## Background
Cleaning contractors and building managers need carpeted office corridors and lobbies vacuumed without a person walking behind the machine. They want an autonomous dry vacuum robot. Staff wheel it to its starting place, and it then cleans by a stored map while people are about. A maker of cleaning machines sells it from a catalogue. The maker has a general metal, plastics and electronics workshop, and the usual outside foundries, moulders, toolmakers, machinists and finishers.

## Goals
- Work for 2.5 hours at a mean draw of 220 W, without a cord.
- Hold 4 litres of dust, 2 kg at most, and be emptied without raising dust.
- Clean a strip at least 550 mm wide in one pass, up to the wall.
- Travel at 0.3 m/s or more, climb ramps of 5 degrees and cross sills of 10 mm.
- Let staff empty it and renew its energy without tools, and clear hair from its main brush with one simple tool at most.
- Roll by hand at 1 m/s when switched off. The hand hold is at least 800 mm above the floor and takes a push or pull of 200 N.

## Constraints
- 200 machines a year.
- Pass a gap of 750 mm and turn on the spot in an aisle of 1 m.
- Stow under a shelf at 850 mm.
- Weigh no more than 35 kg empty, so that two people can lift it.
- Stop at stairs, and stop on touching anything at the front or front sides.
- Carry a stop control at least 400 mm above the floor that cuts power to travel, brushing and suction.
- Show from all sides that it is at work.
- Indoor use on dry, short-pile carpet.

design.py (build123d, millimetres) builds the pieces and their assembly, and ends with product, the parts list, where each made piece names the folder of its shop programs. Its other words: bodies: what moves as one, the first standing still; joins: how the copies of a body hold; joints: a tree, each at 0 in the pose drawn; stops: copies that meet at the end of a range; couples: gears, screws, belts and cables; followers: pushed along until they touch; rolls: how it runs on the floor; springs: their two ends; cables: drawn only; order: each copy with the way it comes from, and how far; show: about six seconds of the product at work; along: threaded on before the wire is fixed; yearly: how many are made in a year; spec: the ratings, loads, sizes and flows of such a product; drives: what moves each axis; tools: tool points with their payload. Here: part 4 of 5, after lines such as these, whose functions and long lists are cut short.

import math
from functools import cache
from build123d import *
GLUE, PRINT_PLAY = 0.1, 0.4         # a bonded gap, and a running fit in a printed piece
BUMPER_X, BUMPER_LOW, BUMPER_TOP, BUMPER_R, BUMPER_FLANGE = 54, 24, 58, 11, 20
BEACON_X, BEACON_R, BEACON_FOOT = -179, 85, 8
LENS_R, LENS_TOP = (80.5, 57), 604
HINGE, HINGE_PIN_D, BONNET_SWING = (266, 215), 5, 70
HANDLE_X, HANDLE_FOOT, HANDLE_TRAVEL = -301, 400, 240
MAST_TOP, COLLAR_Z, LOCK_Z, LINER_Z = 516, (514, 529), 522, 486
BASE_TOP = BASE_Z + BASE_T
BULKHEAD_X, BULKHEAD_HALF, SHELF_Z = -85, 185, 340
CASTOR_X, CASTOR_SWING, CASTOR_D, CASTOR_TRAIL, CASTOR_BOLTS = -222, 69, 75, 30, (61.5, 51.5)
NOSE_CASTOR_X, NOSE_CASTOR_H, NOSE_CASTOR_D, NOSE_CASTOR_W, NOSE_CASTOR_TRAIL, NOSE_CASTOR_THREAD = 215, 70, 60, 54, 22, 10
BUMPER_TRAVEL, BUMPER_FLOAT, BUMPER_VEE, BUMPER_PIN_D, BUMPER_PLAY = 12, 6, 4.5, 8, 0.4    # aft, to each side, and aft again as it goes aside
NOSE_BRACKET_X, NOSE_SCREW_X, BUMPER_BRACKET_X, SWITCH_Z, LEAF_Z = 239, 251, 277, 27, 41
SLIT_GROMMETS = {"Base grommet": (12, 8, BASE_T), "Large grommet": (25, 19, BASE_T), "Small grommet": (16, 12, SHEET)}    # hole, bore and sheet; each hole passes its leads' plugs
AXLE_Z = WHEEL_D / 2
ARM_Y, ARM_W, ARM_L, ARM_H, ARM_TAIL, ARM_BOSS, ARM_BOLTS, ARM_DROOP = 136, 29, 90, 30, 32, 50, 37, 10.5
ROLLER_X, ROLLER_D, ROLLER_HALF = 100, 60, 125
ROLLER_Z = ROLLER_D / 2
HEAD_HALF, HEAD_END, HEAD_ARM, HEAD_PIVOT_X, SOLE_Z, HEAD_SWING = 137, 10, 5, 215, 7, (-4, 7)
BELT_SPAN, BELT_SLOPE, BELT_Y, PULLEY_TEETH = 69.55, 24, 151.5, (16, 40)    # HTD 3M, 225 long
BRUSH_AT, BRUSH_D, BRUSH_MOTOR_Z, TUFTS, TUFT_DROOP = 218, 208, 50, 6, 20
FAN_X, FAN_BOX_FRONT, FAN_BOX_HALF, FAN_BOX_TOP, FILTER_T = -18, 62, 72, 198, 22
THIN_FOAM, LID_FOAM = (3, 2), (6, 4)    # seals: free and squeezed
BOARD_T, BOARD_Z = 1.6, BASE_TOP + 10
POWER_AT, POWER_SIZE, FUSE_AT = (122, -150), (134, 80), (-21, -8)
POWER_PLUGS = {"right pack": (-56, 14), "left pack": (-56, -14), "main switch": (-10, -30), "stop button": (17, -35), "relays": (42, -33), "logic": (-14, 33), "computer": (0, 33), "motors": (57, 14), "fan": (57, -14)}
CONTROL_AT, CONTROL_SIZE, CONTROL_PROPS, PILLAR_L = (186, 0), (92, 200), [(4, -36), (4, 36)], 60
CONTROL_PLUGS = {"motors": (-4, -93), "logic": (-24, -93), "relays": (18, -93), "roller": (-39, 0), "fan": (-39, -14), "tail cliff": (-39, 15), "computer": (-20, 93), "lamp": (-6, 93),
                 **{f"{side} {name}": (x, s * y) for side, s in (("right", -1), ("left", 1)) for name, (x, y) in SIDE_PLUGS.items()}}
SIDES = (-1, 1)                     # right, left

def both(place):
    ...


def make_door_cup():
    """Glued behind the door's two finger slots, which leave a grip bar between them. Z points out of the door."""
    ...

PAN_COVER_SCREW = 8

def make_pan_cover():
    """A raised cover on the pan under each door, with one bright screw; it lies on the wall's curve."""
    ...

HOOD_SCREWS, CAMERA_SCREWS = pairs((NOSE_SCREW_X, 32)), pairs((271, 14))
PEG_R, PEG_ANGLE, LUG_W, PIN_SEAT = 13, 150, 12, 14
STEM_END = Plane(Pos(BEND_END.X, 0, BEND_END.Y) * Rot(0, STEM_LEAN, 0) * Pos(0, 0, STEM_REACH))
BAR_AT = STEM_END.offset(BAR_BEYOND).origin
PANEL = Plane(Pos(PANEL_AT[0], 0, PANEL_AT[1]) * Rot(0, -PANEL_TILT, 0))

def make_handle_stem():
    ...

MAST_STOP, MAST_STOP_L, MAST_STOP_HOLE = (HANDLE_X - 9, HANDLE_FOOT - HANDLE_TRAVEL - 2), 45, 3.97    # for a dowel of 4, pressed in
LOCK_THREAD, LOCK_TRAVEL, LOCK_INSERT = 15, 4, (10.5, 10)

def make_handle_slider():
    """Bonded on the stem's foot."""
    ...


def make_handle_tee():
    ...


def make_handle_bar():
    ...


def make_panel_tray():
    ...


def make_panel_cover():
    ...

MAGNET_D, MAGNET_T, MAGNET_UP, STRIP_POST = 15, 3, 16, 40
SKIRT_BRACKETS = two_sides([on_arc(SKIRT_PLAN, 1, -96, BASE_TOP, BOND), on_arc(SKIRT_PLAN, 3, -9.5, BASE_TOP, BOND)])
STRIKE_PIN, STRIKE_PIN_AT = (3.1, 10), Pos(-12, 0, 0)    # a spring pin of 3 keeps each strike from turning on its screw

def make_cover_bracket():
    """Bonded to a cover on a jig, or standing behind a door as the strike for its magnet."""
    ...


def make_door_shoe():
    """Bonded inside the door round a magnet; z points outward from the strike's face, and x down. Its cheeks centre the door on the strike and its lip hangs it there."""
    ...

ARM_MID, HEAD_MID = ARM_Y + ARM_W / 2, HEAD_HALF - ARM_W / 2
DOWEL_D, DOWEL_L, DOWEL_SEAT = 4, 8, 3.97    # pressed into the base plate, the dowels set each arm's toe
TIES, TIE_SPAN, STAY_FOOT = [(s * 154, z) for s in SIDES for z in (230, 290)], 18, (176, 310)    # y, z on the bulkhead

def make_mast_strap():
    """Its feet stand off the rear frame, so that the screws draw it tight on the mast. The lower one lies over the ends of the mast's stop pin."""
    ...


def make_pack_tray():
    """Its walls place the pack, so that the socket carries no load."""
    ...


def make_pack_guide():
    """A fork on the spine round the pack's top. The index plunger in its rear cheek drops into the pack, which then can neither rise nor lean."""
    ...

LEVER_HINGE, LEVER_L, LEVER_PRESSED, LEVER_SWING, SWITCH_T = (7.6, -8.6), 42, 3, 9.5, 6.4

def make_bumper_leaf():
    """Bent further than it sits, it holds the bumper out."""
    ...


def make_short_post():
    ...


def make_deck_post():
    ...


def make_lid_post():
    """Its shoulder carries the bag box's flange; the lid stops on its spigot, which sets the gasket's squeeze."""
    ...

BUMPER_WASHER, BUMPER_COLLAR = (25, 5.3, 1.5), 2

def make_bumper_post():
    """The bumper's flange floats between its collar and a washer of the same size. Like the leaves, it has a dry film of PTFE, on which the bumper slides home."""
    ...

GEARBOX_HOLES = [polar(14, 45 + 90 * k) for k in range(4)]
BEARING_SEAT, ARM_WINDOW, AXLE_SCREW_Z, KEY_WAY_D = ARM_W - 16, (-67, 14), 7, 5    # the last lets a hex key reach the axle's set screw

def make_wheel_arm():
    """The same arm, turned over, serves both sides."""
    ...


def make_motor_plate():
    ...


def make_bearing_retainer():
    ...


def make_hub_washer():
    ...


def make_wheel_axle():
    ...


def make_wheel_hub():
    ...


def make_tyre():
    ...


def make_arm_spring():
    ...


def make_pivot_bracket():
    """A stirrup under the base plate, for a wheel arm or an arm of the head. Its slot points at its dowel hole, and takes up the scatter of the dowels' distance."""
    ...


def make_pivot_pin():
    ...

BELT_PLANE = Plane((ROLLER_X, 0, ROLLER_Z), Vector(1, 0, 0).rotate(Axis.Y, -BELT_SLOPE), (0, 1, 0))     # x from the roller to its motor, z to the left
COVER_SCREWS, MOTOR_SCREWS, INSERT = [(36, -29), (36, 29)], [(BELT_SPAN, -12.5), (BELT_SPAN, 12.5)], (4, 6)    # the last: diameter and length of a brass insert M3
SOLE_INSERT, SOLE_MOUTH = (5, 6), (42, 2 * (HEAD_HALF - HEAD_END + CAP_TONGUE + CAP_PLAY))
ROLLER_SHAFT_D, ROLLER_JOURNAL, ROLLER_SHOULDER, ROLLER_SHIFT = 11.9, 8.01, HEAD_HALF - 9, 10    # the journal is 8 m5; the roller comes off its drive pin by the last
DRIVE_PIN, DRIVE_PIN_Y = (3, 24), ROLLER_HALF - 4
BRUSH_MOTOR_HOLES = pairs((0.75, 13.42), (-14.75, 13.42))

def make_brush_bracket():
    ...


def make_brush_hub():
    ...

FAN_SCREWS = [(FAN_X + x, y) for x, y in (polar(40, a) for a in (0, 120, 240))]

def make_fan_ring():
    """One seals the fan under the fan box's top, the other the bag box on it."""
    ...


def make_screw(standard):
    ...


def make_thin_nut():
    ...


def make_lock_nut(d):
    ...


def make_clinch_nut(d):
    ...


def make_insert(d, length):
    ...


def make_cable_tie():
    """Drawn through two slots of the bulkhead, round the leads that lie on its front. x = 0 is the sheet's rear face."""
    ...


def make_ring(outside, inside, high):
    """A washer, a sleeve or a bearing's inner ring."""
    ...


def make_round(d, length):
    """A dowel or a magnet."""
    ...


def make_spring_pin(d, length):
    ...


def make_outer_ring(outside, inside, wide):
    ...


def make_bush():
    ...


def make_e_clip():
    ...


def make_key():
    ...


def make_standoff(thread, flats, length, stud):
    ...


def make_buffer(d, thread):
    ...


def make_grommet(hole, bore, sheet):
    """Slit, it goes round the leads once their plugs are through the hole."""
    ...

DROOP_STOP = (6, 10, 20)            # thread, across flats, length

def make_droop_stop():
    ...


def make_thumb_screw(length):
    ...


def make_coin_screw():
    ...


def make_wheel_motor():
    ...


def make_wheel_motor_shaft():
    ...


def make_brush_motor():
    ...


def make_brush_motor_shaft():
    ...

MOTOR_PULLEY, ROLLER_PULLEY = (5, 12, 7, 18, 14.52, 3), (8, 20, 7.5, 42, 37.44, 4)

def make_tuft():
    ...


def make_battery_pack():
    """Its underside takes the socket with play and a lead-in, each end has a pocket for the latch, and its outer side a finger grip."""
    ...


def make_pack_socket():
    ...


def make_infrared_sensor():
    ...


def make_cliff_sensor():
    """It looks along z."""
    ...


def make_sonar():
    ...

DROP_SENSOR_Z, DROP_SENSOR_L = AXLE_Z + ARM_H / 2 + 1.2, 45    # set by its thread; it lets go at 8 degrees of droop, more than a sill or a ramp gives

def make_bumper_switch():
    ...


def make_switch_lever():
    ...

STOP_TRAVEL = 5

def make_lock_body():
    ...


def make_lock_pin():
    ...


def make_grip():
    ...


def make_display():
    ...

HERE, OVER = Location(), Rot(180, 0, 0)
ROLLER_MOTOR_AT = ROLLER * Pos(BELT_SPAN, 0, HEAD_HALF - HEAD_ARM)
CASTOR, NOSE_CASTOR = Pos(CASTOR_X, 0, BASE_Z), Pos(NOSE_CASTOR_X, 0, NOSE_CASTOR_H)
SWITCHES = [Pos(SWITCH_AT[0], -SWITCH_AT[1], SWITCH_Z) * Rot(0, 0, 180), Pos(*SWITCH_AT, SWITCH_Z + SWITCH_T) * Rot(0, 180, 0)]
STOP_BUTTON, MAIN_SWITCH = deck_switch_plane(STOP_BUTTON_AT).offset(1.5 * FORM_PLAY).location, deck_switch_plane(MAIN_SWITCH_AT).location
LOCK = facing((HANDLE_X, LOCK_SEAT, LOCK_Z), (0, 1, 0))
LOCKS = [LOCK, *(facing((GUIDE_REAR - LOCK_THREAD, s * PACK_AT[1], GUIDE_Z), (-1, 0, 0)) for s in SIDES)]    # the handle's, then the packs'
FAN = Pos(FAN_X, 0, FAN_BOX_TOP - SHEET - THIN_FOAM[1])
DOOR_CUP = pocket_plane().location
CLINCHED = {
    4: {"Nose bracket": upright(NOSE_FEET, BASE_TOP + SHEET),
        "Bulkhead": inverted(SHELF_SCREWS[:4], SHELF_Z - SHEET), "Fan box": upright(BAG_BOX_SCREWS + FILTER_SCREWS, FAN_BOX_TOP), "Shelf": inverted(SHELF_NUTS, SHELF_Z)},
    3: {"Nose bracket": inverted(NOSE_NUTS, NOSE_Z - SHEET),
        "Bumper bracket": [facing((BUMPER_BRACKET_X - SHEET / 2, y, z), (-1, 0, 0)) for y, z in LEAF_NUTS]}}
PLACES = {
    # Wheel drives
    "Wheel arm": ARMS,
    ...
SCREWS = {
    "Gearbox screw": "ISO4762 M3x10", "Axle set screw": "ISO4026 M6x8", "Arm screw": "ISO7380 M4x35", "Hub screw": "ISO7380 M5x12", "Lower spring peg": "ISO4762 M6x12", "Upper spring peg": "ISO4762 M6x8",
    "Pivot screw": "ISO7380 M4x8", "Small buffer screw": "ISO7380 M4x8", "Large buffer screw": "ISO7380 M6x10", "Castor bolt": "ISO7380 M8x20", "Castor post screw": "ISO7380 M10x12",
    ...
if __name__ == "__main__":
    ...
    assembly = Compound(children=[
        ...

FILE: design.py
        make_handle_stem(),  # Handle stem-1
        Pos(HANDLE_X, 0, HANDLE_FOOT) * make_handle_slider(),  # Handle slider-1
        make_handle_tee(),  # Handle tee-1
        Pos(BAR_AT) * make_handle_bar(),  # Handle bar-1
        PANEL.location * make_panel_tray(),  # Panel tray-1
        PANEL.location * make_panel_cover(),  # Panel cover-1
        PANEL.location * Pos(0, 0, 10 - GLUE) * make_display(),  # Display-1
        *[at * make_wheel_arm() for at in PLACES["Wheel arm"]],  # Wheel arm
        *[at * make_motor_plate() for at in PLACES["Motor plate"]],  # Motor plate
        *[at * make_wheel_motor() for at in PLACES["Wheel motor"]],  # Wheel motor

        *[at * make_wheel_motor_shaft() for at in PLACES["Wheel motor shaft"]],  # Wheel motor shaft
        *[at * make_screw(SCREWS["Gearbox screw"]) for at in PLACES["Gearbox screw"]],  # Gearbox screw
        *[at * make_wheel_axle() for at in PLACES["Wheel axle"]],  # Wheel axle
        *[at * make_screw(SCREWS["Axle set screw"]) for at in PLACES["Axle set screw"]],  # Axle set screw
        *[at * make_outer_ring(28, 17.7, 8) for at in PLACES["Axle bearing outer"]],  # Axle bearing outer
        *[at * make_ring(17.1, 12, 8) for at in PLACES["Axle bearing inner"]],  # Axle bearing inner
        *[at * make_bearing_retainer() for at in PLACES["Bearing retainer"]],  # Bearing retainer
        *[at * make_screw(SCREWS["Arm screw"]) for at in PLACES["Arm screw"]],  # Arm screw
        *[at * make_key() for at in PLACES["Key"]],  # Key
        *[at * make_wheel_hub() for at in PLACES["Wheel hub"]],  # Wheel hub
        *[at * make_tyre() for at in PLACES["Tyre"]],  # Tyre
        *[at * make_hub_washer() for at in PLACES["Hub washer"]],  # Hub washer
        *[at * make_screw(SCREWS["Hub screw"]) for at in PLACES["Hub screw"]],  # Hub screw
        *[at * make_bush() for at in PLACES["Arm bush"]],  # Arm bush
        *[at * make_screw(SCREWS["Lower spring peg"]) for at in PLACES["Lower spring peg"]],  # Lower spring peg
        *[at * make_screw(SCREWS["Upper spring peg"]) for at in PLACES["Upper spring peg"]],  # Upper spring peg
        *[at * make_arm_spring() for at in PLACES["Arm spring"]],  # Arm spring
        *[at * make_pivot_bracket() for at in PLACES["Pivot bracket"]],  # Pivot bracket
        *[at * make_screw(SCREWS["Pivot screw"]) for at in PLACES["Pivot screw"]],  # Pivot screw
        *[at * make_round(DOWEL_D, DOWEL_L) for at in PLACES["Pivot dowel"]],  # Pivot dowel
        *[at * make_pivot_pin() for at in PLACES["Pivot pin"]],  # Pivot pin
        *[at * make_e_clip() for at in PLACES["Pivot clip"]],  # Pivot clip
        *[at * make_buffer(15, 4) for at in PLACES["Small buffer"]],  # Small buffer
        *[at * make_ring(9, 4.3, 0.8) for at in PLACES["Small buffer washer"]],  # Small buffer washer
        *[at * make_screw(SCREWS["Small buffer screw"]) for at in PLACES["Small buffer screw"]],  # Small buffer screw
        *[at * make_buffer(20, 6) for at in PLACES["Large buffer"]],  # Large buffer
        *[at * make_droop_stop() for at in PLACES["Droop stop"]],  # Droop stop
        *[at * make_ring(12, 6.4, 1.6) for at in PLACES["Large buffer washer"]],  # Large buffer washer
        *[at * make_screw(SCREWS["Large buffer screw"]) for at in PLACES["Large buffer screw"]],  # Large buffer screw
        *[at * make_round(8, DROP_SENSOR_L) for at in PLACES["Drop sensor"]],  # Drop sensor
        *[at * make_thin_nut() for at in PLACES["Drop sensor nut"]],  # Drop sensor nut
        *[at * make_screw(SCREWS["Castor bolt"]) for at in PLACES["Castor bolt"]],  # Castor bolt
        *[at * make_lock_nut(8) for at in PLACES["Castor nut"]],  # Castor nut
        *[at * make_screw(SCREWS["Castor post screw"]) for at in PLACES["Castor post screw"]],  # Castor post screw
        *[at * make_bush() for at in PLACES["Head bush"]],  # Head bush
        *[at * make_insert(*INSERT) for at in PLACES["Head insert"]],  # Head insert
        *[at * make_insert(*SOLE_INSERT) for at in PLACES["Sole insert"]],  # Sole insert
        *[at * make_outer_ring(22, 13.1, 7) for at in PLACES["Roller bearing outer"]],  # Roller bearing outer
        *[at * make_ring(12.5, 8, 7) for at in PLACES["Roller bearing inner"]],  # Roller bearing inner
        *[at * make_screw(SCREWS["Roller pulley screw"]) for at in PLACES["Roller pulley screw"]],  # Roller pulley screw
        *[at * make_screw(SCREWS["Motor pulley screw"]) for at in PLACES["Motor pulley screw"]],  # Motor pulley screw
        *[at * make_ring(7, 3.2, 0.5) for at in PLACES["Roller motor washer"]],  # Roller motor washer
        *[at * make_screw(SCREWS["Roller motor screw"]) for at in PLACES["Roller motor screw"]],  # Roller motor screw
        *[at * make_screw(SCREWS["Belt cover screw"]) for at in PLACES["Belt cover screw"]],  # Belt cover screw
        *[at * make_coin_screw() for at in PLACES["Sole screw"]],  # Sole screw
        *[at * make_brush_bracket() for at in PLACES["Brush bracket"]],  # Brush bracket
        *[at * make_screw(SCREWS["Brush bracket screw"]) for at in PLACES["Brush bracket screw"]],  # Brush bracket screw
        *[at * make_brush_motor() for at in PLACES["Brush motor"]],  # Brush motor
        *[at * make_brush_motor_shaft() for at in PLACES["Brush motor shaft"]],  # Brush motor shaft
        *[at * make_screw(SCREWS["Brush motor screw"]) for at in PLACES["Brush motor screw"]],  # Brush motor screw
        *[at * make_brush_hub() for at in PLACES["Brush hub"]],  # Brush hub
        *[at * make_screw(SCREWS["Brush set screw"]) for at in PLACES["Brush set screw"]],  # Brush set screw
        *[at * make_tuft() for at in PLACES["Tuft"]],  # Tuft
        *[at * make_bumper_post() for at in PLACES["Bumper post"]],  # Bumper post
        *[at * make_screw(SCREWS["Bumper post screw"]) for at in PLACES["Bumper post screw"]],  # Bumper post screw
        *[at * make_ring(*BUMPER_WASHER) for at in PLACES["Bumper washer"]],  # Bumper washer
        *[at * make_screw(SCREWS["Bumper screw"]) for at in PLACES["Bumper screw"]],  # Bumper screw
        *[at * make_bumper_leaf() for at in PLACES["Bumper leaf"]],  # Bumper leaf
        *[at * make_screw(SCREWS["Leaf screw"]) for at in PLACES["Leaf screw"]],  # Leaf screw
        *[at * make_bumper_switch() for at in PLACES["Bumper switch"]],  # Bumper switch
        *[at * make_switch_lever() for at in PLACES["Switch lever"]],  # Switch lever
        *[at * make_screw(SCREWS["Switch screw"]) for at in PLACES["Switch screw"]],  # Switch screw
        *[at * make_cliff_sensor() for at in PLACES["Cliff sensor"]],  # Cliff sensor
        *[at * make_screw(SCREWS["Cliff screw"]) for at in PLACES["Cliff screw"]],  # Cliff screw
        *[at * make_infrared_sensor() for at in PLACES["Infrared sensor"]],  # Infrared sensor
        *[at * make_screw(SCREWS["Sensor screw"]) for at in PLACES["Sensor screw"]],  # Sensor screw
        *[at * make_screw(SCREWS["Nose bracket screw"]) for at in PLACES["Nose bracket screw"]],  # Nose bracket screw
        *[at * make_clinch_nut(4) for at in PLACES["Clinch nut"]],  # Clinch nut
        *[at * make_clinch_nut(3) for at in PLACES["Small clinch nut"]],  # Small clinch nut
        *[at * make_cable_tie() for at in PLACES["Cable tie"]],  # Cable tie
        *[at * make_screw(SCREWS["Frame screw"]) for at in PLACES["Frame screw"]],  # Frame screw
        *[at * make_screw(SCREWS["Rear frame screw"]) for at in PLACES["Rear frame screw"]],  # Rear frame screw
        *[at * make_screw(SCREWS["Shelf screw"]) for at in PLACES["Shelf screw"]],  # Shelf screw
        *[at * make_mast_strap() for at in PLACES["Mast strap"]],  # Mast strap
        *[at * make_screw(SCREWS["Strap screw"]) for at in PLACES["Strap screw"]],  # Strap screw
        *[at * make_cover_bracket() for at in PLACES["Cover bracket"]],  # Cover bracket
        *[at * make_screw(SCREWS["Bracket screw"]) for at in PLACES["Bracket screw"]],  # Bracket screw
        *[at * make_standoff(4, 7, STRIP_POST, 8) for at in PLACES["Bracket standoff"]],  # Bracket standoff
        *[at * make_pack_tray() for at in PLACES["Pack tray"]],  # Pack tray
        *[at * make_pack_socket() for at in PLACES["Pack socket"]],  # Pack socket
        *[at * make_screw(SCREWS["Socket screw"]) for at in PLACES["Socket screw"]],  # Socket screw
        *[at * make_battery_pack() for at in PLACES["Battery pack"]],  # Battery pack
        *[at * make_pack_guide() for at in PLACES["Pack guide"]],  # Pack guide
        *[at * make_screw(SCREWS["Guide screw"]) for at in PLACES["Guide screw"]],  # Guide screw
        *[at * make_lock_nut(4) for at in PLACES["Guide nut"]],  # Guide nut
        *[at * make_ring(LOCK_INSERT[0], 8, LOCK_INSERT[1]) for at in PLACES["Lock insert"]],  # Lock insert
        *[at * make_lock_body() for at in PLACES["Lock body"]],  # Lock body
        *[at * make_lock_pin() for at in PLACES["Lock pin"]],  # Lock pin
        *[at * make_standoff(3, 5.5, BOARD_Z - BASE_TOP, 6) for at in PLACES["Board standoff"]],  # Board standoff
        *[at * make_screw(SCREWS["Board screw"]) for at in PLACES["Board screw"]],  # Board screw
        *[at * make_standoff(3, 5.5, PILLAR_L, 6) for at in PLACES["Board pillar"]],  # Board pillar
        *[at * make_screw(SCREWS["Board cover screw"]) for at in PLACES["Board cover screw"]],  # Board cover screw
        *[at * make_screw(SCREWS["Computer screw"]) for at in PLACES["Computer screw"]],  # Computer screw
        *[at * make_grommet(*SLIT_GROMMETS["Base grommet"]) for at in PLACES["Base grommet"]],  # Base grommet
        *[at * make_grommet(*SLIT_GROMMETS["Large grommet"]) for at in PLACES["Large grommet"]],  # Large grommet
        *[at * make_grommet(*SLIT_GROMMETS["Small grommet"]) for at in PLACES["Small grommet"]],  # Small grommet
        *[at * make_thumb_screw(10) for at in PLACES["Filter screw"]],  # Filter screw
        *[at * make_fan_ring() for at in PLACES["Fan ring"]],  # Fan ring
        *[at * make_ring(8, 4.3, THIN_FOAM[1]) for at in PLACES["Fan spacer"]],  # Fan spacer
        *[at * make_screw(SCREWS["Fan screw"]) for at in PLACES["Fan screw"]],  # Fan screw
        *[at * make_screw(SCREWS["Bag box screw"]) for at in PLACES["Bag box screw"]],  # Bag box screw
        *[at * make_lid_post() for at in PLACES["Lid post"]],  # Lid post
        *[at * make_screw(SCREWS["Lid post screw"]) for at in PLACES["Lid post screw"]],  # Lid post screw
        *[at * make_thumb_screw(16) for at in PLACES["Thumb screw"]],  # Thumb screw
        *[at * make_deck_post() for at in PLACES["Deck post"]],  # Deck post
        *[at * make_screw(SCREWS["Deck post screw"]) for at in PLACES["Deck post screw"]],  # Deck post screw
        *[at * make_short_post() for at in PLACES["Pan post"]],  # Pan post
        *[at * make_screw(SCREWS["Pan post screw"]) for at in PLACES["Pan post screw"]],  # Pan post screw
        *[at * make_screw(SCREWS["Pan screw"]) for at in PLACES["Pan screw"]],  # Pan screw
        *[at * make_pan_cover() for at in PLACES["Pan cover"]],  # Pan cover
        *[at * make_screw(SCREWS["Pan cover screw"]) for at in PLACES["Pan cover screw"]],  # Pan cover screw
        *[at * make_lock_nut(PAN_COVER_SCREW) for at in PLACES["Pan cover nut"]],  # Pan cover nut
        *[at * make_sonar() for at in PLACES["Sonar"]],  # Sonar
        *[at * make_door_cup() for at in PLACES["Door cup"]],  # Door cup
        *[at * make_round(MAGNET_D, MAGNET_T) for at in PLACES["Door magnet"]],  # Door magnet
        *[at * make_door_shoe() for at in PLACES["Door shoe"]],  # Door shoe
        *[at * make_spring_pin(*STRIKE_PIN) for at in PLACES["Strike pin"]],  # Strike pin
        *[at * make_screw(SCREWS["Column screw"]) for at in PLACES["Column screw"]],  # Column screw
        *[at * make_screw(SCREWS["Hood screw"]) for at in PLACES["Hood screw"]],  # Hood screw
        *[at * make_screw(SCREWS["Camera screw"]) for at in PLACES["Camera screw"]],  # Camera screw
        *[at * make_screw(SCREWS["Cheek screw"]) for at in PLACES["Cheek screw"]],  # Cheek screw
        *[at * make_round(HINGE_PIN_D, 2 * PIN_SEAT) for at in PLACES["Hinge pin"]],  # Hinge pin
        *[at * make_screw(SCREWS["Beacon screw"]) for at in PLACES["Beacon screw"]],  # Beacon screw
        *[at * make_short_post() for at in PLACES["Lamp post"]],  # Lamp post
        *[at * make_screw(SCREWS["Lamp post screw"]) for at in PLACES["Lamp post screw"]],  # Lamp post screw
        *[at * make_screw(SCREWS["Scanner screw"]) for at in PLACES["Scanner screw"]],  # Scanner screw
        *[at * make_screw(SCREWS["Stem screw"]) for at in PLACES["Stem screw"]],  # Stem screw
        *[at * make_lock_nut(4) for at in PLACES["Stem nut"]],  # Stem nut
        *[at * make_screw(SCREWS["Bar screw"]) for at in PLACES["Bar screw"]],  # Bar screw
        *[at * make_screw(SCREWS["Neck screw"]) for at in PLACES["Neck screw"]],  # Neck screw
        *[at * make_screw(SCREWS["Panel screw"]) for at in PLACES["Panel screw"]],  # Panel screw
        *[at * make_grip() for at in PLACES["Grip"]],  # Grip
    ])


# ---- The product
STEEL, ALLOY, BAR_ALLOY, FREE_STEEL = "mild steel S235", "aluminium 5052-H32", "aluminium 6061-T6", "free-cutting steel 11SMnPb30"
WHITE, NAVY, DARK, TUBE_GREY = "#ecebe6 plastic", "#12305a plastic", "#1c1d20 plastic", "#8a8c8e paint"
MADE = {
    (STEEL, "zinc steel"): ["Base plate", "Rear frame", "Nose bracket", "Bumper bracket", "Cover bracket", "Mast strap", "Pack tray", "Motor plate", "Bearing retainer", "Hub washer", "Pivot bracket", "Brush bracket"],
    (ALLOY, "aluminium"): ["Bulkhead", "Spine", "Shelf", "Fan box"],
    ("stainless steel 304", "stainless steel"): ["Sole plate"],
    ("spring steel", "blackened steel"): ["Arm spring"],
    ("spring steel", "black paint"): ["Bumper leaf"],
    (FREE_STEEL, "blackened steel"): ["Wheel axle", "Roller shaft", "Idle shaft"],
    (FREE_STEEL, "zinc steel"): ["Pivot pin", "Catch post"],
    (BAR_ALLOY, "aluminium"): ["Wheel arm", "Castor post", "Pan post", "Lamp post", "Deck post", "Lid post", "Bearing cap", "Bearing housing", "Handle bar"],
    (BAR_ALLOY, "black paint"): ["Wheel hub", "Brush hub", "Bumper post"],
    (BAR_ALLOY, TUBE_GREY): ["Mast"],
    ("aluminium 6063-T6", "aluminium"): ["Handle stem"],
    (ALLOY, "black paint"): ["Scanner lid"],
    ("ABS", WHITE): ["Right side shell", "Left side shell", "Right door", "Left door", "Deck", "Bonnet", "Column"],
    ("ABS", NAVY): ["Skirt", "Belly pan", "Bumper"],
    ("PA12", NAVY): ["Pan cover"],
    ("ABS", "#141c2c plastic"): ["Bag box", "Head hood", "Board cover"],
    ("PC", "#e8820c clear"): ["Beacon lens"],
    ("acrylic", "clear"): ["Bag lid"],
    ("PA12", WHITE): ["Door cup", "Right cheek", "Left cheek", "Nose hood", "Right hinge lug", "Left hinge lug", "Catch pad", "Stay eye", "Handle tee", "Panel tray", "Panel cover"],
    ("PA12", DARK): ["Beacon base", "Handle collar", "Handle slider", "Right head arm", "Left head arm", "Head outlet", "Belt cover", "Inlet stub", "Right bumper finger", "Left bumper finger", "Pack guide", "Door shoe"],
    ("rubber NBR", "#c9b88a rubber"): ["Tyre"],
    ("rubber EPDM", "black rubber"): ["Wiper"],
    ("foam", "black rubber"): ["Fan ring", "Fan box seal", "Lid gasket", "Collar seal"],
    ("FR4", "green"): ["Power board", "Control board", "Lamp board"],
}
FOLDERS = {"Pan post": "short_post", "Lamp post": "short_post"}


def thread(d, pitch, start, end, male=False):
    return {"male": male, "d": d, "pitch": pitch, "from": list(start), "to": list(end)}


def tapped_holes(d, pitch, points, z0, z1):
    return [thread(d, pitch, (x, y, z0), (x, y, z1)) for x, y in points]


def bought(name, material, finish, grams, *threads, **more):
    return {"bought": name, "material": material, "finish": finish, "grams": grams, **({"threads": list(threads)} if threads else {}), **more}


def pulley(teeth, sizes, grams):
    bore, hub, length, _, _, screw = sizes
    return bought(f"timing pulley HTD 3M, {teeth} teeth, 9 mm belt, bore {bore}", "aluminium 6061", "aluminium", grams, thread(screw, {3: 0.5, 4: 0.7}[screw], (bore / 2, 0, length / 2), (hub / 2, 0, length / 2)))


def buffer(d, size, pitch, grams):
    return bought(f"rubber stop buffer {d} x {d}, tapped M{size}", "rubber", "black rubber", grams, thread(size, pitch, (0, 0, 0), (0, 0, -size)))


def thumb_screw(length, grams):
    return bought(f"knurled thumb screw M4 x {length}, with collar, head 16 x 9.5", "stainless steel 303", "stainless steel", grams, thread(4, 0.7, (0, 0, 0), (0, 0, -length), True))


def spring_pin(length, grams):
    return bought(f"slotted spring pin ISO 8752 3 x {length}, heavy duty", "spring steel", "blackened steel", grams, flexible=True)


def standoff(size, pitch, flats, length, stud, grams):
    return bought(f"brass hexagon pillar M{size} x {length}, stud {stud}, {flats} across flats", "brass", "brass", grams, thread(size, pitch, (0, 0, 0), (0, 0, -stud), True), thread(size, pitch, (0, 0, length), (0, 0, length - stud)))


GEAR_MOTOR, BRUSH_GEAR_MOTOR = "wheel gear motor PG36, planetary 100:1, 24 V 24 W, 60 rpm, 3 N m, with encoder", "brush gear motor GM37, spur, 24 V 5 W, 100 rpm, 0.35 N m"
DC_MOTOR, BLOWER = "DC motor 45 mm, 24 V, 50 W, 3000 rpm, 0.16 N m", "brushless vacuum fan motor 100 mm with driver, 24 V, 120 W, 25000 rpm"
SWIVEL_CASTOR, TWIN_CASTOR = "plate castor with a rubber wheel 75 x 25, 100 high, 60 kg", "stem castor M10 x 15 with twin wheels 60, 70 high, 50 kg"
LASER_SCANNER, MICROSWITCH = "360 degree laser scanner with its own motor, 5 V, 3 W, 30 m", f"microswitch 20 x 10 with a long lever of {LEVER_L}, changeover, 5 A"
STOP, ROCKER = "emergency stop switch, mushroom 40 for a 22.3 hole, latching, 2 NC, 6 A", "snap-in rocker switch for a 23 hole in a 3 mm panel, 20 A 30 V"
PLUNGER, BUSH = "index plunger M8x1, pin 4, travel 4, no rest position", bought("flanged plain bush 10 x 12 x 10, flange 18, plastic", "PA6", "dark grey plastic", 0.7)
BOUGHT = {
    **{name: {"bought": standard} for name, standard in {
        **SCREWS, "Axle bearing outer": "BEARING 6001", "Axle bearing inner": "BEARING 6001", "Roller bearing outer": "BEARING 608", "Roller bearing inner": "BEARING 608", "Pivot clip": "DIN6799 8",
        "Castor nut": "ISO7040 M8", "Pan cover nut": "ISO7040 M8", "Stem nut": "ISO10511 M4", "Guide nut": "ISO10511 M4", "Pivot dowel": f"ISO2338 {DOWEL_D}x{DOWEL_L}", "Sole insert": "INSERT M4x6",
        "Drop sensor nut": "ISO4035 M8x1", "Clinch nut": "CLINCH M4", "Small clinch nut": "CLINCH M3", "Head insert": "INSERT M3x6",
        "Small buffer washer": "ISO7089 M4", "Large buffer washer": "ISO7089 M6", "Roller motor washer": "ISO7089 M3", "Door magnet": "MAGNET 15x3", "Catch magnet": "MAGNET 10x3", "Hinge pin": "ISO2338 5x28", "Mast stop": f"ISO2338 4x{MAST_STOP_L}"}.items()},
    "Wheel motor": bought(GEAR_MOTOR, "steel", "zinc steel", 409, *tapped_holes(3, 0.5, GEARBOX_HOLES, 0, -7)),
    "Wheel motor shaft": bought(GEAR_MOTOR, "steel C45", "steel", 11),
    "Brush motor": bought(BRUSH_GEAR_MOTOR, "steel", "zinc steel", 158, *tapped_holes(3, 0.5, BRUSH_MOTOR_HOLES, 0, -4.5)),
    "Brush motor shaft": bought(BRUSH_GEAR_MOTOR, "steel", "steel", 7),
    "Roller motor": bought(DC_MOTOR, "steel", "zinc steel", 460, *tapped_holes(3, 0.5, [(0, y) for _, y in MOTOR_SCREWS], 0, -5)),
    "Roller motor shaft": bought(DC_MOTOR, "steel", "steel", 7),
    "Roller pulley": pulley(PULLEY_TEETH[1], ROLLER_PULLEY, 42),
    "Motor pulley": pulley(PULLEY_TEETH[0], MOTOR_PULLEY, 6.6),
    "Belt": bought("timing belt round-tooth 3 mm, 9 wide, endless, 225 long, 75 teeth", "rubber", "black rubber", 4.4, flexible=True),
    "Roller brush": bought("spiral roller brush 60 x 250, bore 12 with a drive slot, nylon bristles", "PP", "#3a3a3c plastic", 190),
    "Sole screw": bought("coin-slot screw M4 x 8, low head 10 x 2", "stainless steel 303", "stainless steel", 1.7, thread(4, 0.7, (0, 0, 0), (0, 0, -8), True)),
    "Tuft": bought("nylon bristle tuft 5 x 100", "PA6", "#2a2a2c plastic", 1.6),
    "Fan": bought(BLOWER, "PBT-GF30", "black plastic", 430, *tapped_holes(4, 0.7, [(x - FAN_X, y) for x, y in FAN_SCREWS], 0, -9)),
    "Fan impeller": bought(BLOWER, "aluminium", "aluminium", 45),
    "Hose": bought("spring-wire stretch hose 36 with cuffs, 126 long", "TPU", "grey plastic", 40, flexible=True),
    "Foam filter": bought("motor pre-filter pad 72 x 100 x 12", "foam", "dark grey", 3),
    "Paper bag": bought("paper dust bag 4 l, slide-in card collar 50 with a pull tab and a flap", "card", "#d9cdb0", 35),
    "Exhaust filter": bought("pleated exhaust filter cassette 140 x 100 x 22, foam edge, sealing flange", "felt", "white", 80),
    "Castor plate": bought(SWIVEL_CASTOR, "zinc steel", "zinc steel", 153),
    "Castor fork": bought(SWIVEL_CASTOR, "zinc steel", "zinc steel", 194),
    "Castor wheel": bought(SWIVEL_CASTOR, "rubber", "dark grey", 92),
    "Nose castor stem": bought(TWIN_CASTOR, "zinc steel", "zinc steel", 25.1, thread(NOSE_CASTOR_THREAD, 1.5, (0, 0, 0), (0, 0, 15), True)),
    "Nose castor hood": bought(TWIN_CASTOR, "PA6", "black plastic", 40.5),
    "Nose castor wheels": bought(TWIN_CASTOR, "PA6", "black plastic", 56),
    "Arm bush": BUSH, "Head bush": BUSH, "Bumper washer": bought("large or penny washer M5, 25 x 1.5, zinc steel", "mild steel", "zinc steel", 5.5),
    "Key": bought("parallel key DIN6885 A 4 x 4 x 16, steel C45", "steel C45", "steel", 1.9),
    "Strike pin": spring_pin(STRIKE_PIN[1], 0.33), "Drive pin": spring_pin(DRIVE_PIN[1], 0.78),
    "Small buffer": buffer(15, 4, 0.7, 7), "Large buffer": buffer(20, 6, 1, 17),
    "Droop stop": bought("brass hexagon pillar M6 x 20, tapped through, 10 across flats", "brass", "brass", 11, thread(DROOP_STOP[0], 1, (0, 0, 0), (0, 0, -DROOP_STOP[2]))),
    "Board standoff": standoff(3, 0.5, 5.5, BOARD_Z - BASE_TOP, 6, 2.2), "Board pillar": standoff(3, 0.5, 5.5, PILLAR_L, 6, 13.3), "Bracket standoff": standoff(4, 0.7, 7, STRIP_POST, 8, 14),
    **{name: bought(f"slit push-in cable grommet, hole {hole}, bore {bore}, for {sheet} mm sheet", "rubber", "black rubber", grams) for (name, (hole, bore, sheet)), grams in zip(SLIT_GROMMETS.items(), (1, 2.8, 1.1))},
    "Thumb screw": thumb_screw(16, 9), "Filter screw": thumb_screw(10, 8.4),
    "Fan spacer": bought(f"round spacer M4 x {THIN_FOAM[1]}, bore 4.3, outside 8, nylon", "PA6", "black plastic", 0.1),
    "Cable tie": bought("cable tie 3.6 x 140, nylon, 180 N", "PA6", "white plastic", 0.7, flexible=True),
    "Grip": bought("rubber handlebar grip 22 x 100", "rubber", "black rubber", 45),
    "Lock body": bought(PLUNGER, "zinc steel", "zinc steel", 6, thread(8, 1, (0, 0, -1), (0, 0, -LOCK_THREAD), True)),
    "Lock insert": bought("knurled brass heat-set insert M8 x 1, 10.5 x 10", "brass", "brass", 3, thread(8, 1, (0, 0, 0), (0, 0, LOCK_INSERT[1]))),
    "Lock pin": bought(PLUNGER, "steel", "black", 6),
    "Battery pack": bought("lithium-ion battery pack 25.2 V 12 Ah, 20 A, with protection and thermistor", "ABS", "#26282c plastic", 2400),
    "Pack socket": bought("blade socket for the battery pack, 5 poles, 30 A", "PBT-GF30", "black plastic", 14),
    "Computer": bought("fanless navigation computer with radio and gyro, 9 to 36 V, 15 W", "aluminium", "dark grey paint", 380),
    "Scanner": bought(LASER_SCANNER, "PC", "black plastic", 130), "Scanner head": bought(LASER_SCANNER, "PC", "black plastic", 50), "Scanner window": bought(LASER_SCANNER, "PC", "#15171c clear", 18),
    "Camera": bought("depth camera module, USB, 5 V, 2 W", "aluminium", "black paint", 25, *tapped_holes(3, 0.5, [(0, y) for _, y in CAMERA_SCREWS], 0, 5)),
    "Infrared sensor": bought("infrared distance sensor 30 x 12 x 12, 5 V", "ABS", "black plastic", 5),
    "Cliff sensor": bought("infrared distance sensor 44.5 x 13 x 13.5, 40 to 300 mm, 5 V", "ABS", "black plastic", 3.6),
    "Sonar": bought("ultrasonic sensor for an 18 hole, 5 V", "ABS", "#b9bcc2 plastic", 12),
    "Drop sensor": bought("inductive proximity sensor M8 x 1, 4 mm on all metals, NPN, 5 to 30 V", "brass", "nickel", 17, thread(8, 1, (0, 0, 0), (0, 0, DROP_SENSOR_L), True)),
    "Display": bought("touch display module 4 inch, USB, 5 V, 1.5 W", "glass", "black", 55),
    "Bumper switch": bought(MICROSWITCH, "PBT", "black plastic", 1.6),
    "Switch lever": bought(MICROSWITCH, "stainless steel 301", "stainless steel", 0.15),
    "Stop button": bought(STOP, "PA6", "black plastic", 14, thread(22, 1.5, (0, 0, -13), (0, 0, -0.5), True)),
    "Stop button head": bought(STOP, "PA6", "red plastic", 14),
    "Stop button nut": bought(STOP, "PA6", "grey plastic", 4, thread(22, 1.5, (0, 0, 0), (0, 0, 6))),
    "Stop contacts": bought(STOP, "PA6", "grey plastic", 28),
    "Main switch": bought(ROCKER, "PA6", "black plastic", 6), "Main switch rocker": bought(ROCKER, "PC", "black plastic", 2.5),
}
PIECES = {name: {"folder": FOLDERS.get(name, name.lower().replace(" ", "_")), "material": material, "finish": finish} for (material, finish), names in MADE.items() for name in names} | BOUGHT
PIECES["Bumper leaf"]["flexible"] = True


def copies(*names):
    return [f"{name}-{k + 1}" for name in names for k in range(len(PLACES.get(name, [HERE])))]


def nth(name, *numbers):
    return [f"{name}-{k}" for k in numbers]


def on_side(s, *names):
    """The copies on the right (-1) or on the left (1)."""
    return [copy for name in names for k, copy in enumerate(copies(name)) if (2 * k >= len(PLACES[name])) == (s > 0)]


def joined(kind, firsts, seconds):
    """Each of the first with its share of the second."""
    return [[copy, seconds[k * len(seconds) // len(firsts)], kind] for k, copy in enumerate(firsts)]


def xyz(v):
    return [round(c, 4) + 0 for c in v]


def put(names, way, travel):
    return {"put": names if isinstance(names, list) else copies(names), "from": xyz(way), "travel": travel}


def axial(names, travel=None, sense=1):
    """Each copy goes in along its own axis; those that go the same way share a step."""
    ways = {}
    for copy in names if isinstance(names, list) else copies(names):
        name, number = copy.rsplit("-", 1)
        ways.setdefault(tuple(xyz(Plane(PLACES[name][int(number) - 1]).z_dir * sense)), []).append(copy)
    return [put(group, way, travel or float(SCREWS[name].split("x")[-1]) + 2) for way, group in ways.items()]


def clinch_nuts(size, piece):
    name = "Clinch nut" if size == 4 else "Small clinch nut"
    return [copy for copy, host in zip(copies(name), (host for host, places in CLINCHED[size].items() for _ in places)) if host == piece]


def with_nuts(piece):
    """A sheet, and the nuts that are pressed into it."""
    return [{"put": [f"{piece}-1"]}, *(step for size in CLINCHED for step in axial(clinch_nuts(size, piece), 4))]


def group(name, steps, way, travel):
    return [{"group": name, "steps": steps}, put([f"@{name}"], way, travel)]


UP, DOWN, AHEAD, ASTERN, LEFT, RIGHT = (0, 0, 1), (0, 0, -1), (1, 0, 0), (-1, 0, 0), (0, 1, 0), (0, -1, 0)
SIDE_NAMES = {-1: "right", 1: "left"}
SHELL_BRACKET_NUMBERS, LOW_STRIKE_NUMBERS, HIGH_STRIKE_NUMBERS, SKIRT_BRACKET_NUMBERS = {-1: (1, 2, 3), 1: (4, 5, 6)}, (7, 10), (8, 9, 11, 12), range(13, 17)
LOW_PIN_NUMBERS, HIGH_PIN_NUMBERS, LATCH_NUMBERS = (1, 4), (2, 3, 5, 6), {-1: 2, 1: 3}


def drive_steps(s):
    """The arm's bearings are pressed onto the bare axle, whose collar stands on the anvil. The motor follows, and the set screw is tightened on its flat through the hole in the arm."""
    own, out = lambda *names: on_side(s, *names), (0, s, 0)
    bearings = [list(pair) for pair in zip(own("Axle bearing outer"), own("Axle bearing inner"))]
    arm = [{"put": own("Wheel arm")}, *(put(pair, out, 20) for pair in bearings), *axial(own("Arm bush"), 12), *axial(own("Lower spring peg"))]
    wheel = [{"put": own("Wheel hub")}, put(own("Tyre"), out, 40)]
    motor = [{"put": own("Wheel motor", "Wheel motor shaft")}, put(own("Motor plate"), out, 25), *axial(own("Gearbox screw"))]
    return [{"put": own("Wheel axle")}, *axial(own("Axle set screw")), *group(f"{SIDE_NAMES[s]} arm", arm, out, 55),
            *group(f"{SIDE_NAMES[s]} motor", motor, (0, -s, 0), 20), put(own("Bearing retainer"), out, 25), *axial(own("Arm screw")), *axial(own("Key"), 6),
            *group(f"{SIDE_NAMES[s]} wheel", wheel, out, 25), put(own("Hub washer"), out, 30), *axial(own("Hub screw"), 35), put(own("Arm spring"), UP, 10)]


def brush_steps(s):
    own = lambda *names: on_side(s, *names)
    return [{"put": own("Brush bracket")}, put(own("Brush motor", "Brush motor shaft"), UP, 60), *axial(own("Brush motor screw")), put(own("Brush hub"), DOWN, 16), *axial(own("Brush set screw")), *axial(own("Tuft"), 14)]


def door_steps(s):
    inward = (0.55, -0.83 * s, 0)
    return [{"put": [f"{SIDE_NAMES[s].title()} door-1"]}, put(on_side(s, "Door cup"), inward, 30), *axial(on_side(s, "Door shoe"), 10, -1), *axial(on_side(s, "Door magnet"), 10, -1)]


def shell_steps(s):
    """Cheek and brackets are bonded to the shell on a jig, so that it goes on, and comes off, by four screws."""
    side = SIDE_NAMES[s]
    steps = [{"put": [f"{side.title()} side shell-1"]}, put(f"{side.title()} cheek", (0.6, -0.8 * s, 0), 30), put(nth("Cover bracket", *SHELL_BRACKET_NUMBERS[s]), (0, -s, 0), 30)]
    return [{"group": f"{side} shell", "steps": steps}, {"put": [f"@{side} shell"], "path": [[0, 0, 16], [0, 70 * s, 0]]}]


def guide_steps(s):
    return group(f"{SIDE_NAMES[s]} guide", [{"put": on_side(s, "Pack guide")}, put(nth("Lock insert", LATCH_NUMBERS[s]), ASTERN, 12)], (0, s, 0), 200)


def roller_bearing(k):
    return nth("Roller bearing outer", k) + nth("Roller bearing inner", k)


IDLE_STEPS = [{"put": ["Idle shaft-1"]}, put(roller_bearing(1), RIGHT, 12), put("Bearing cap", RIGHT, 12)]
ROLLER_STEPS = [{"put": ["Roller brush-1"]}, *group("idle end", IDLE_STEPS, RIGHT, 25)]
SHAFT_STEPS = [{"put": ["Roller shaft-1"]}, put("Drive pin", BELT_PLANE.x_dir, 20), put(roller_bearing(2), LEFT, 40), put(roller_bearing(3), LEFT, 35), put("Bearing housing", LEFT, 40)]
HEAD_STEPS = [{"put": ["Head hood-1"]}, put("Head outlet", UP, 10), put("Right head arm", RIGHT, 10), *group("driven side", [{"put": ["Left head arm-1"]}, *group("drive shaft", SHAFT_STEPS, RIGHT, 45)], LEFT, 25),
              *axial("Head bush", 12), *axial("Head insert", 8), *axial("Sole insert", 8), put("Wiper", ASTERN, 10),
              put(copies("Roller motor", "Roller motor shaft"), RIGHT, 26), *axial("Roller motor washer", 5), *axial("Roller motor screw"),
              *group("belt drive", [{"put": ["Roller pulley-1", "Motor pulley-1"]}, {"put": ["Belt-1"], "in_place": "wound"}], LEFT, 25),
              *axial("Roller pulley screw"), *axial("Motor pulley screw"), put("Belt cover", LEFT, 35), *axial("Belt cover screw"), put("Hose", UP, 22)]
SWITCH_STEPS = [*with_nuts("Bumper bracket"), put(copies("Bumper switch", "Switch lever")[::2], UP, 10), put(copies("Bumper switch", "Switch lever")[1::2], UP, 10), *axial("Switch screw"),
                put("Bumper leaf", AHEAD, 10), *axial("Leaf screw")]
BUMPER_STEPS = [{"put": ["Bumper-1"]}, put(copies("Right bumper finger", "Left bumper finger"), ASTERN, 15)]
PAN_STEPS = [{"put": ["Belly pan-1"]}, *axial("Pan cover", 10), *axial("Pan cover screw"), *axial("Pan cover nut", 14)]
SKIRT_STEPS = [{"put": ["Skirt-1"]}, *axial("Sonar", 25), *(put([copy], -Plane(place).x_dir, 20) for copy, place in zip(nth("Cover bracket", *SKIRT_BRACKET_NUMBERS), SKIRT_BRACKETS))]
HINGE_STEPS = [{"put": ["Nose hood-1"]}, put("Camera", ASTERN, 45), *axial("Camera screw"), put("Right hinge lug", RIGHT, 10), put("Left hinge lug", LEFT, 10), *axial("Hinge pin", 45)]
BONNET_STEPS = [{"put": ["Bonnet-1"]}, put(copies("Catch pad", "Stay eye"), DOWN, 25), put("Catch magnet", DOWN, 5), *group("hinge", HINGE_STEPS, DOWN, 100)]    # bonded on a jig
FAN_STEPS = [*with_nuts("Fan box"), *axial(nth("Small grommet", 1), 8), put(nth("Fan ring", 1), DOWN, 100), put("Fan spacer", DOWN, 100), put(copies("Fan", "Fan impeller"), DOWN, 100), *axial("Fan screw")]
SHELF_STEPS = [*with_nuts("Shelf"), *axial(nth("Small grommet", 2), 8), put(nth("Strike pin", *HIGH_PIN_NUMBERS), UP, 12), put(copies("Deck post", "Catch post"), UP, 10), *axial("Deck post screw"), put("Computer", UP, 160), *axial("Computer screw"), *axial("Bracket standoff", 12)]
DECK_STEPS = [{"put": ["Deck-1"]}, put(copies("Stop button", "Stop button head"), Plane(STOP_BUTTON).z_dir, 25), put("Stop button nut", -Plane(STOP_BUTTON).z_dir, 20), put("Stop contacts", -Plane(STOP_BUTTON).z_dir, 10),
              put(copies("Main switch", "Main switch rocker"), Plane(MAIN_SWITCH).z_dir, 30)]
BEACON_STEPS = [{"put": ["Beacon base-1"]}, put("Lamp board", UP, 10), put("Lamp post", UP, 10), *axial("Lamp post screw")]
HANDLE_STEPS = [{"put": ["Handle stem-1"]}, *group("collar", [{"put": ["Handle collar-1"]}, put(nth("Lock insert", 1), LEFT, 12)], DOWN, 135), put("Handle slider", DOWN, 90), put("Handle tee", STEM_END.z_dir, 20), *axial("Stem screw"), *axial("Stem nut", 8), put("Handle bar", LEFT, 165), *axial("Bar screw"),
                *axial("Grip", 100), put("Panel tray", PANEL.z_dir, 10), *axial("Neck screw"), *group("panel", [{"put": ["Panel cover-1"]}, put("Display", -PANEL.z_dir, 15)], PANEL.z_dir, 15), *axial("Panel screw")]

ORDER = [
    {"put": ["Base plate-1"]}, put("Pivot dowel", UP, 10), put(nth("Strike pin", *LOW_PIN_NUMBERS), UP, 12), *axial(copies("Base grommet")[:-1], 10), *axial("Large grommet", 10), put("Cliff sensor", DOWN, 10), *axial("Cliff screw"),
    put("Lid post", UP, 10), *axial("Lid post screw"), put("Pan post", DOWN, 10), *axial("Pan post screw"),
    put("Rear frame", UP, 10), *axial(copies("Base grommet")[-1:], 10), {"put": copies("Rear frame screw"), "path": [[0, 0, 12], [40, 0, 0], [0, 0, 240]]},
    put(copies("Castor plate", "Castor fork", "Castor wheel"), DOWN, 10), *axial("Castor bolt", 110), *axial("Castor nut", 16),
    put("Castor post", DOWN, 10), *axial("Castor post screw"), put(copies("Nose castor stem", "Nose castor hood", "Nose castor wheels"), DOWN, 20),
    put(copies("Small buffer", "Large buffer", "Droop stop"), DOWN, 10), put(copies("Small buffer washer", "Large buffer washer"), UP, 5), *axial("Small buffer screw"), *axial("Large buffer screw"),
    *axial("Drop sensor", 30), *axial("Drop sensor nut", 22), *axial("Upper spring peg"),
    put("Pivot bracket", DOWN, 10), *axial("Pivot screw"),
    *(step for s in SIDES for step in group(f"{SIDE_NAMES[s]} drive", drive_steps(s), DOWN, 130)),
    *group("head", HEAD_STEPS, DOWN, 200), *axial("Pivot pin", 45, -1), put("Pivot clip", DOWN, 16),
    *group("nose bracket", with_nuts("Nose bracket"), UP, 10), *group("bumper switches", SWITCH_STEPS, DOWN, 105), *axial("Nose bracket screw"), put("Infrared sensor", UP, 10), *axial("Sensor screw"),
    put("Bumper post", DOWN, 10), *axial("Bumper post screw"),
    {"group": "bumper", "steps": BUMPER_STEPS}, {"put": ["@bumper"], "path": [[0, 0, -5], [55, 0, 0], [0, 0, -70]]}, *axial("Bumper washer", 40), *axial("Bumper screw", 45),
    *(step for s in SIDES for step in group(f"{SIDE_NAMES[s]} brush", brush_steps(s), DOWN, 105)), *axial("Brush bracket screw"),
    *group("pan", PAN_STEPS, DOWN, 110), *axial("Pan screw"),
    *group("bulkhead", [*with_nuts("Bulkhead"), put("Fan box seal", AHEAD, 25), {"put": copies("Cable tie"), "in_place": "tied"}], UP, 240),
    {"group": "fan", "steps": FAN_STEPS}, {"put": ["@fan"], "path": [[10, 0, 0], [0, 0, 240]]}, *axial("Frame screw", 240),
    *group("mast", [{"put": ["Mast-1"]}, put("Mast stop", LEFT, 45)], (-0.8, 0, 0.6), 25), put("Mast strap", ASTERN, 35), *axial("Strap screw"), put("Column", ASTERN, 45), *axial("Column screw"),
    put("Pack tray", UP, 10), put("Pack socket", UP, 25), *axial("Socket screw"),
    *axial("Board standoff", 10), put(copies("Power board", "Control board"), UP, 10), *axial("Board screw"), *axial("Board pillar", 10), put("Board cover", UP, 20), *axial("Board cover screw"),
    put(nth("Fan ring", 2), UP, 10), put("Bag box", UP, 120), *axial("Bag box screw"), *group("riser", [{"put": ["Inlet stub-1"]}, put("Collar seal", ASTERN, 10)], UP, 145), put("Lid gasket", UP, 10),
    *group("skirt", SKIRT_STEPS, UP, 300), *axial(nth("Bracket screw", *SKIRT_BRACKET_NUMBERS)),
    put(nth("Cover bracket", *LOW_STRIKE_NUMBERS), UP, 250), *axial(nth("Bracket screw", *LOW_STRIKE_NUMBERS), 250),
    put("Spine", UP, 10), *(step for s in SIDES for step in guide_steps(s)), *axial("Guide nut", 10), *axial("Guide screw", 200),
    *(put(nth("Lock body", k) + nth("Lock pin", k), ASTERN, 22) for k in LATCH_NUMBERS.values()),
    *group("shelf", SHELF_STEPS, UP, 150), *axial("Shelf screw"), put(nth("Cover bracket", *HIGH_STRIKE_NUMBERS), UP, 10), *axial(nth("Bracket screw", *HIGH_STRIKE_NUMBERS)),
    *(step for s in SIDES for step in shell_steps(s)), *axial("Cheek screw"),
    *(step for low, middle, high in SHELL_BRACKET_NUMBERS.values() for step in [{"put": nth("Bracket screw", low, middle), "path": [[0, 0, 12], [40, 0, 0], [0, 0, 320]]}, *axial(nth("Bracket screw", high))]),
    *group("deck", DECK_STEPS, UP, 90), *group("beacon", BEACON_STEPS, UP, 20), *axial("Beacon screw", 45),
    put(copies("Scanner", "Scanner head", "Scanner window"), UP, 40), put("Beacon lens", UP, 140), *axial("Scanner screw"), put("Scanner lid", UP, 10),
    # What the cleaner changes goes in as it does in use
    put("Exhaust filter", UP, 215), *axial("Filter screw", 120), put("Foam filter", UP, 115), put("Paper bag", UP, 105), {"put": ["Bag lid-1"], "path": [[0, 0, 10], [30, 0, 0], [0, 0, 100]]}, *axial("Thumb screw", 22),
    *group("bonnet", BONNET_STEPS, UP, 100), *axial("Hood screw"),
    *group("handle", HANDLE_STEPS, UP, 250), put(nth("Lock body", 1) + nth("Lock pin", 1), LEFT, 22),
    {"group": "roller", "steps": ROLLER_STEPS}, {"put": ["@roller"], "path": [[0, -ROLLER_SHIFT, 0], [0, 0, -70]]}, put("Sole plate", DOWN, 15), *axial("Sole screw", 10),
    *({"put": on_side(s, "Battery pack"), "path": [[0, 0, 22], [0, 240 * s, 0]], "aside": {f"Lock pin-{k}": [-LOCK_TRAVEL, 0, 0]}} for s, k in LATCH_NUMBERS.items()),
    *(step for s in SIDES for step in group(f"{SIDE_NAMES[s]} door", door_steps(s), (-0.35, 0.94 * s, 0), 50)),
]

BODIES = {
    "frame": ["Base plate-1"],
    **{f"{side} arm": on_side(s, "Wheel arm", "Motor plate", "Wheel motor", "Gearbox screw", "Axle bearing outer", "Bearing retainer", "Arm screw", "Arm bush", "Lower spring peg") for s, side in SIDE_NAMES.items()},
    **{f"{side} wheel": on_side(s, "Wheel motor shaft", "Wheel axle", "Axle set screw", "Axle bearing inner", "Key", "Wheel hub", "Tyre", "Hub washer", "Hub screw") for s, side in SIDE_NAMES.items()},
    **{f"{side} brush": on_side(s, "Brush motor shaft", "Brush hub", "Brush set screw", "Tuft") for s, side in SIDE_NAMES.items()},
    **{f"{side} door": [f"{side.title()} door-1", *on_side(s, "Door cup", "Door magnet", "Door shoe")] for s, side in SIDE_NAMES.items()},
    **{f"{side} switch": on_side(s, "Switch lever") for s, side in SIDE_NAMES.items()},
    **{f"{side} latch": nth("Lock pin", LATCH_NUMBERS[s]) for s, side in SIDE_NAMES.items()},
    "head": copies("Head hood", "Head outlet", "Right head arm", "Left head arm", "Head bush", "Head insert", "Sole insert", "Bearing cap", "Bearing housing", "Roller bearing outer", "Roller motor", "Roller motor washer", "Roller motor screw", "Belt", "Belt cover", "Belt cover screw", "Sole plate", "Sole screw", "Wiper"),
    "roller": copies("Roller shaft", "Drive pin", "Roller brush", "Idle shaft", "Roller bearing inner", "Roller pulley", "Roller pulley screw"),
    "roller rotor": copies("Roller motor shaft", "Motor pulley", "Motor pulley screw"),
    "castor fork": ["Castor fork-1"], "castor wheel": ["Castor wheel-1"], "nose castor": ["Nose castor hood-1"], "nose wheels": ["Nose castor wheels-1"],
    "bumper": copies("Bumper", "Right bumper finger", "Left bumper finger"), "impeller": ["Fan impeller-1"], "scanner head": ["Scanner head-1"], "lock pin": ["Lock pin-1"], "stop button": ["Stop button head-1"], "rocker": ["Main switch rocker-1"],
    "handle": copies("Handle stem", "Handle slider", "Handle tee", "Stem screw", "Stem nut", "Handle bar", "Bar screw", "Grip", "Panel tray", "Neck screw", "Panel cover", "Panel screw", "Display"),
    "bonnet": copies("Bonnet", "Right hinge lug", "Left hinge lug", "Catch pad", "Catch magnet", "Stay eye"),
}


def joint(name, kind, on, moves, at, axis, **more):
    return {"name": name, "type": kind, "on": on, "moves": moves, "at": xyz(at), "axis": xyz(axis), **more}


JOINTS = [
    *(joint(f"{side} arm", "hinge", "frame", f"{side} arm", (-ARM_L, s * ARM_MID, AXLE_Z), LEFT, range=[0, ARM_DROOP]) for s, side in SIDE_NAMES.items()),
    *(joint(f"{side} wheel", "hinge", f"{side} arm", f"{side} wheel", (0, s * (ARM_Y + BEARING_SEAT + 8), AXLE_Z), LEFT) for s, side in SIDE_NAMES.items()),
    *(joint(f"{side} brush", "hinge", "frame", f"{side} brush", (BRUSH_AT, s * BRUSH_AT, BRUSH_MOTOR_Z), (0, 0, -s)) for s, side in SIDE_NAMES.items()),
    *(joint(f"{side} door", "slide", "frame", f"{side} door", Plane(place).origin, (-0.35, 0.94 * s, 0), range=[0, 60], loose=True) for (s, side), place in zip(SIDE_NAMES.items(), both(DOOR_CUP))),
    *(joint(f"{side} switch", "hinge", "frame", f"{side} switch", (place * Pos(*LEVER_HINGE, SWITCH_T / 2)).position, -Plane(place).z_dir, range=[0, LEVER_SWING]) for side, place in zip(SIDE_NAMES.values(), SWITCHES)),
    *(joint(f"{side} latch", "slide", "frame", f"{side} latch", place.position, ASTERN, range=[0, LOCK_TRAVEL]) for side, place in zip(SIDE_NAMES.values(), LOCKS[1:])),
    joint("head", "hinge", "frame", "head", (HEAD_PIVOT_X, 0, AXLE_Z), LEFT, range=list(HEAD_SWING), holds_by="load"),
    joint("roller", "hinge", "head", "roller", (ROLLER_X, 0, ROLLER_Z), RIGHT),
    joint("roller rotor", "hinge", "head", "roller rotor", ROLLER_MOTOR_AT.position, RIGHT),
    joint("castor swivel", "hinge", "frame", "castor fork", CASTOR.position, UP),
    joint("castor wheel", "hinge", "castor fork", "castor wheel", (CASTOR_X - CASTOR_TRAIL, 0, CASTOR_D / 2), LEFT),
    joint("nose swivel", "hinge", "frame", "nose castor", NOSE_CASTOR.position, UP),
    joint("nose wheels", "hinge", "nose castor", "nose wheels", (NOSE_CASTOR_X - NOSE_CASTOR_TRAIL, 0, NOSE_CASTOR_D / 2), LEFT),
    joint("bumper", "slide", "frame", "bumper", (BUMPER_BRACKET_X, 0, BUMPER_TOP), ASTERN, range=[0, BUMPER_TRAVEL]),    # struck aslant or from aside, it also slews and shifts in its windows and lets one switch or both go
    joint("fan", "hinge", "frame", "impeller", FAN.position, UP),
    joint("scanner", "hinge", "frame", "scanner head", (BEACON_X, 0, LENS_TOP), UP),
    joint("lock", "slide", "frame", "lock pin", LOCK.position, LEFT, range=[0, LOCK_TRAVEL]),
    joint("handle", "slide", "frame", "handle", (HANDLE_X, 0, LINER_Z), DOWN, range=[0, HANDLE_TRAVEL], after={"lock": LOCK_TRAVEL}, holds_by=["Lock pin-1", "Handle stem-1"]),
    joint("stop button", "slide", "frame", "stop button", STOP_BUTTON.position, -Plane(STOP_BUTTON).z_dir, range=[0, STOP_TRAVEL]),
    joint("main switch", "hinge", "frame", "rocker", MAIN_SWITCH.position, -Plane(MAIN_SWITCH).x_dir, range=[0, 20], holds_by=["Main switch rocker-1", "Main switch-1"]),
    joint("bonnet", "hinge", "frame", "bonnet", (HINGE[0], 0, HINGE[1]), LEFT, range=[0, BONNET_SWING], holds_by="hand"),
]
STOPS = [
    *({"joint": f"{side} arm", "at": at, "between": [f"Wheel arm-{k}", f"{name}-{k}"]} for k, side in enumerate(SIDE_NAMES.values(), 1) for at, name in ((0, "Small buffer"), (ARM_DROOP, "Droop stop"))),
    *({"joint": "head", "at": at, "between": ["Right head arm-1", name]} for at, name in zip(HEAD_SWING, ("Large buffer-1", "Small buffer-3"))),
    *({"joint": "bumper", "at": at, "between": ["Bumper-1", "Bumper post-1"]} for at in (0, BUMPER_TRAVEL)),
    {"joint": "handle", "at": 0, "between": ["Handle slider-1", "Handle collar-1"]}, {"joint": "handle", "at": HANDLE_TRAVEL, "between": ["Handle stem-1", "Mast stop-1"]},
    {"joint": "bonnet", "at": BONNET_SWING, "between": ["Right hinge lug-1", "Hinge pin-2"]},    # the cord takes the load as the pegs arrive
]
JOINS = [
    *joined("glue", copies("Tyre"), copies("Wheel hub")), *joined("press", copies("Arm bush"), copies("Wheel arm")), *joined("press", copies("Axle bearing outer"), copies("Wheel arm")),
    *joined("press", copies("Axle bearing inner"), copies("Wheel axle")), *joined("press", copies("Head bush"), copies("Right head arm", "Left head arm")), *joined("press", copies("Pivot dowel"), ["Base plate-1"]),
    *joined("press", copies("Roller bearing outer"), ["Bearing cap-1", "Bearing housing-1", "Bearing housing-1"]), *joined("press", copies("Roller bearing inner"), ["Idle shaft-1", "Roller shaft-1", "Roller shaft-1"]),
    ["Bearing housing-1", "Left head arm-1", "glue"], ["Drive pin-1", "Roller shaft-1", "press"], *joined("glue", copies("Right bumper finger", "Left bumper finger"), ["Bumper-1"]), *joined("glue", copies("Tuft"), copies("Brush hub")),
    *joined("glue", copies("Wiper", "Head outlet", "Right head arm", "Left head arm"), ["Head hood-1"]),
    *joined("snap", copies("Base grommet")[:-1] + copies("Large grommet"), ["Base plate-1"]), *joined("snap", copies("Base grommet")[-1:] + copies("Small grommet"), ["Rear frame-1", "Fan box-1", "Shelf-1"]), *joined("rests", copies("Battery pack"), copies("Pack tray")),
    ["Inlet stub-1", "Bag box-1", "glue"], ["Hose-1", "Inlet stub-1", "press"], ["Collar seal-1", "Inlet stub-1", "glue"], ["Paper bag-1", "Inlet stub-1", "rests"], ["Foam filter-1", "Bag box-1", "rests"],
    *joined("glue", nth("Cover bracket", *SKIRT_BRACKET_NUMBERS), ["Skirt-1"]), *joined("glue", copies("Sonar"), ["Skirt-1"]),
    *joined("glue", nth("Cover bracket", *range(1, 7)), copies("Right side shell", "Left side shell")), *joined("glue", copies("Right cheek", "Left cheek"), copies("Right side shell", "Left side shell")),
    *joined("glue", copies("Door cup"), copies("Right door", "Left door")), *joined("glue", copies("Door magnet"), copies("Right door", "Left door")), *joined("glue", copies("Door shoe"), copies("Right door", "Left door")),
    *joined("press", nth("Strike pin", *LOW_PIN_NUMBERS), ["Base plate-1"]), *joined("press", nth("Strike pin", *HIGH_PIN_NUMBERS), ["Shelf-1"]), ["Scanner lid-1", "Scanner window-1", "glue"],
    *joined("glue", copies("Right hinge lug", "Left hinge lug", "Catch pad", "Stay eye"), ["Bonnet-1"]), ["Catch magnet-1", "Catch pad-1", "glue"], *joined("glue", copies("Hinge pin"), ["Nose hood-1"]),
    ["Main switch-1", "Deck-1", "snap"], ["Mast stop-1", "Mast-1", "press"], ["Handle collar-1", "Mast-1", "glue"], ["Handle slider-1", "Handle stem-1", "glue"],
    *([nut, f"{piece}-1", "press"] for size in CLINCHED for piece in CLINCHED[size] for nut in clinch_nuts(size, piece)), *joined("tie", copies("Cable tie"), ["Bulkhead-1"]),
    ["Fan box seal-1", "Bulkhead-1", "glue"], ["Lid gasket-1", "Bag box-1", "glue"],
    *joined("press", copies("Lock insert"), copies("Handle collar", "Pack guide")), *joined("press", copies("Sole insert"), copies("Right head arm", "Left head arm")), *joined("press", copies("Head insert"), ["Left head arm-1"]),
    *joined("press", copies("Grip"), ["Handle bar-1"]), ["Display-1", "Panel cover-1", "glue"],
]


def cable(d, finish, *points):
    """Points are (x, y, z), with a direction and a body after them where these matter."""
    at = [Vector(*point[:3]) for point in points]
    ways = [Vector(point[3]) if len(point) > 3 and point[3] else (here - before).normalized() + (after - here).normalized() for point, before, here, after in zip(points, at[-1:] + at, at, at[1:] + at)]
    return {"d": d, "finish": finish, "through": [[point[4] if len(point) > 4 else "frame", xyz(here), xyz(way.normalized())] for point, here, way in zip(points, at, ways)]}


def power_plug(name, way=DOWN):
    return (*Vector(*POWER_AT, BOARD_Z + BOARD_T) + POWER_PLUGS[name], way)


def control_plug(name, way=DOWN):
    return (*Vector(*CONTROL_AT, BOARD_Z + BOARD_T) + CONTROL_PLUGS[name], way)


def behind(place, deep, sense=1):
    """A lead's end on the back of a part that faces along its z."""
    return (*(place * Pos(0, 0, -deep)).position, tuple(-Plane(place).z_dir * sense))


def riser(s, k):
    """The k-th lead that runs aft beside the fan box, inside the lid's post, and climbs the bulkhead under its ties."""
    x, y, z = BULKHEAD_X + 4.2, s * (TIES[-1][0] + (-4.5, 1, 5.6)[k]), 154 + 8 * k
    return [(34, s * (138 - 2 * k), z, ASTERN), (-30, y, z, ASTERN), (x, y, 215, UP), (x, y, 350, UP)]


def along_floor(s, k):
    """The k-th lead that leaves the battery bay under the bulkhead's wing and runs forward over the base plate."""
    return [(-112, s * (164 + 4 * k), 116), (BULKHEAD_X, s * (165 + 4 * k), 110, AHEAD), (-20, s * (136 - 4 * k), 116), (50, s * (102 - 4 * k), 128)]
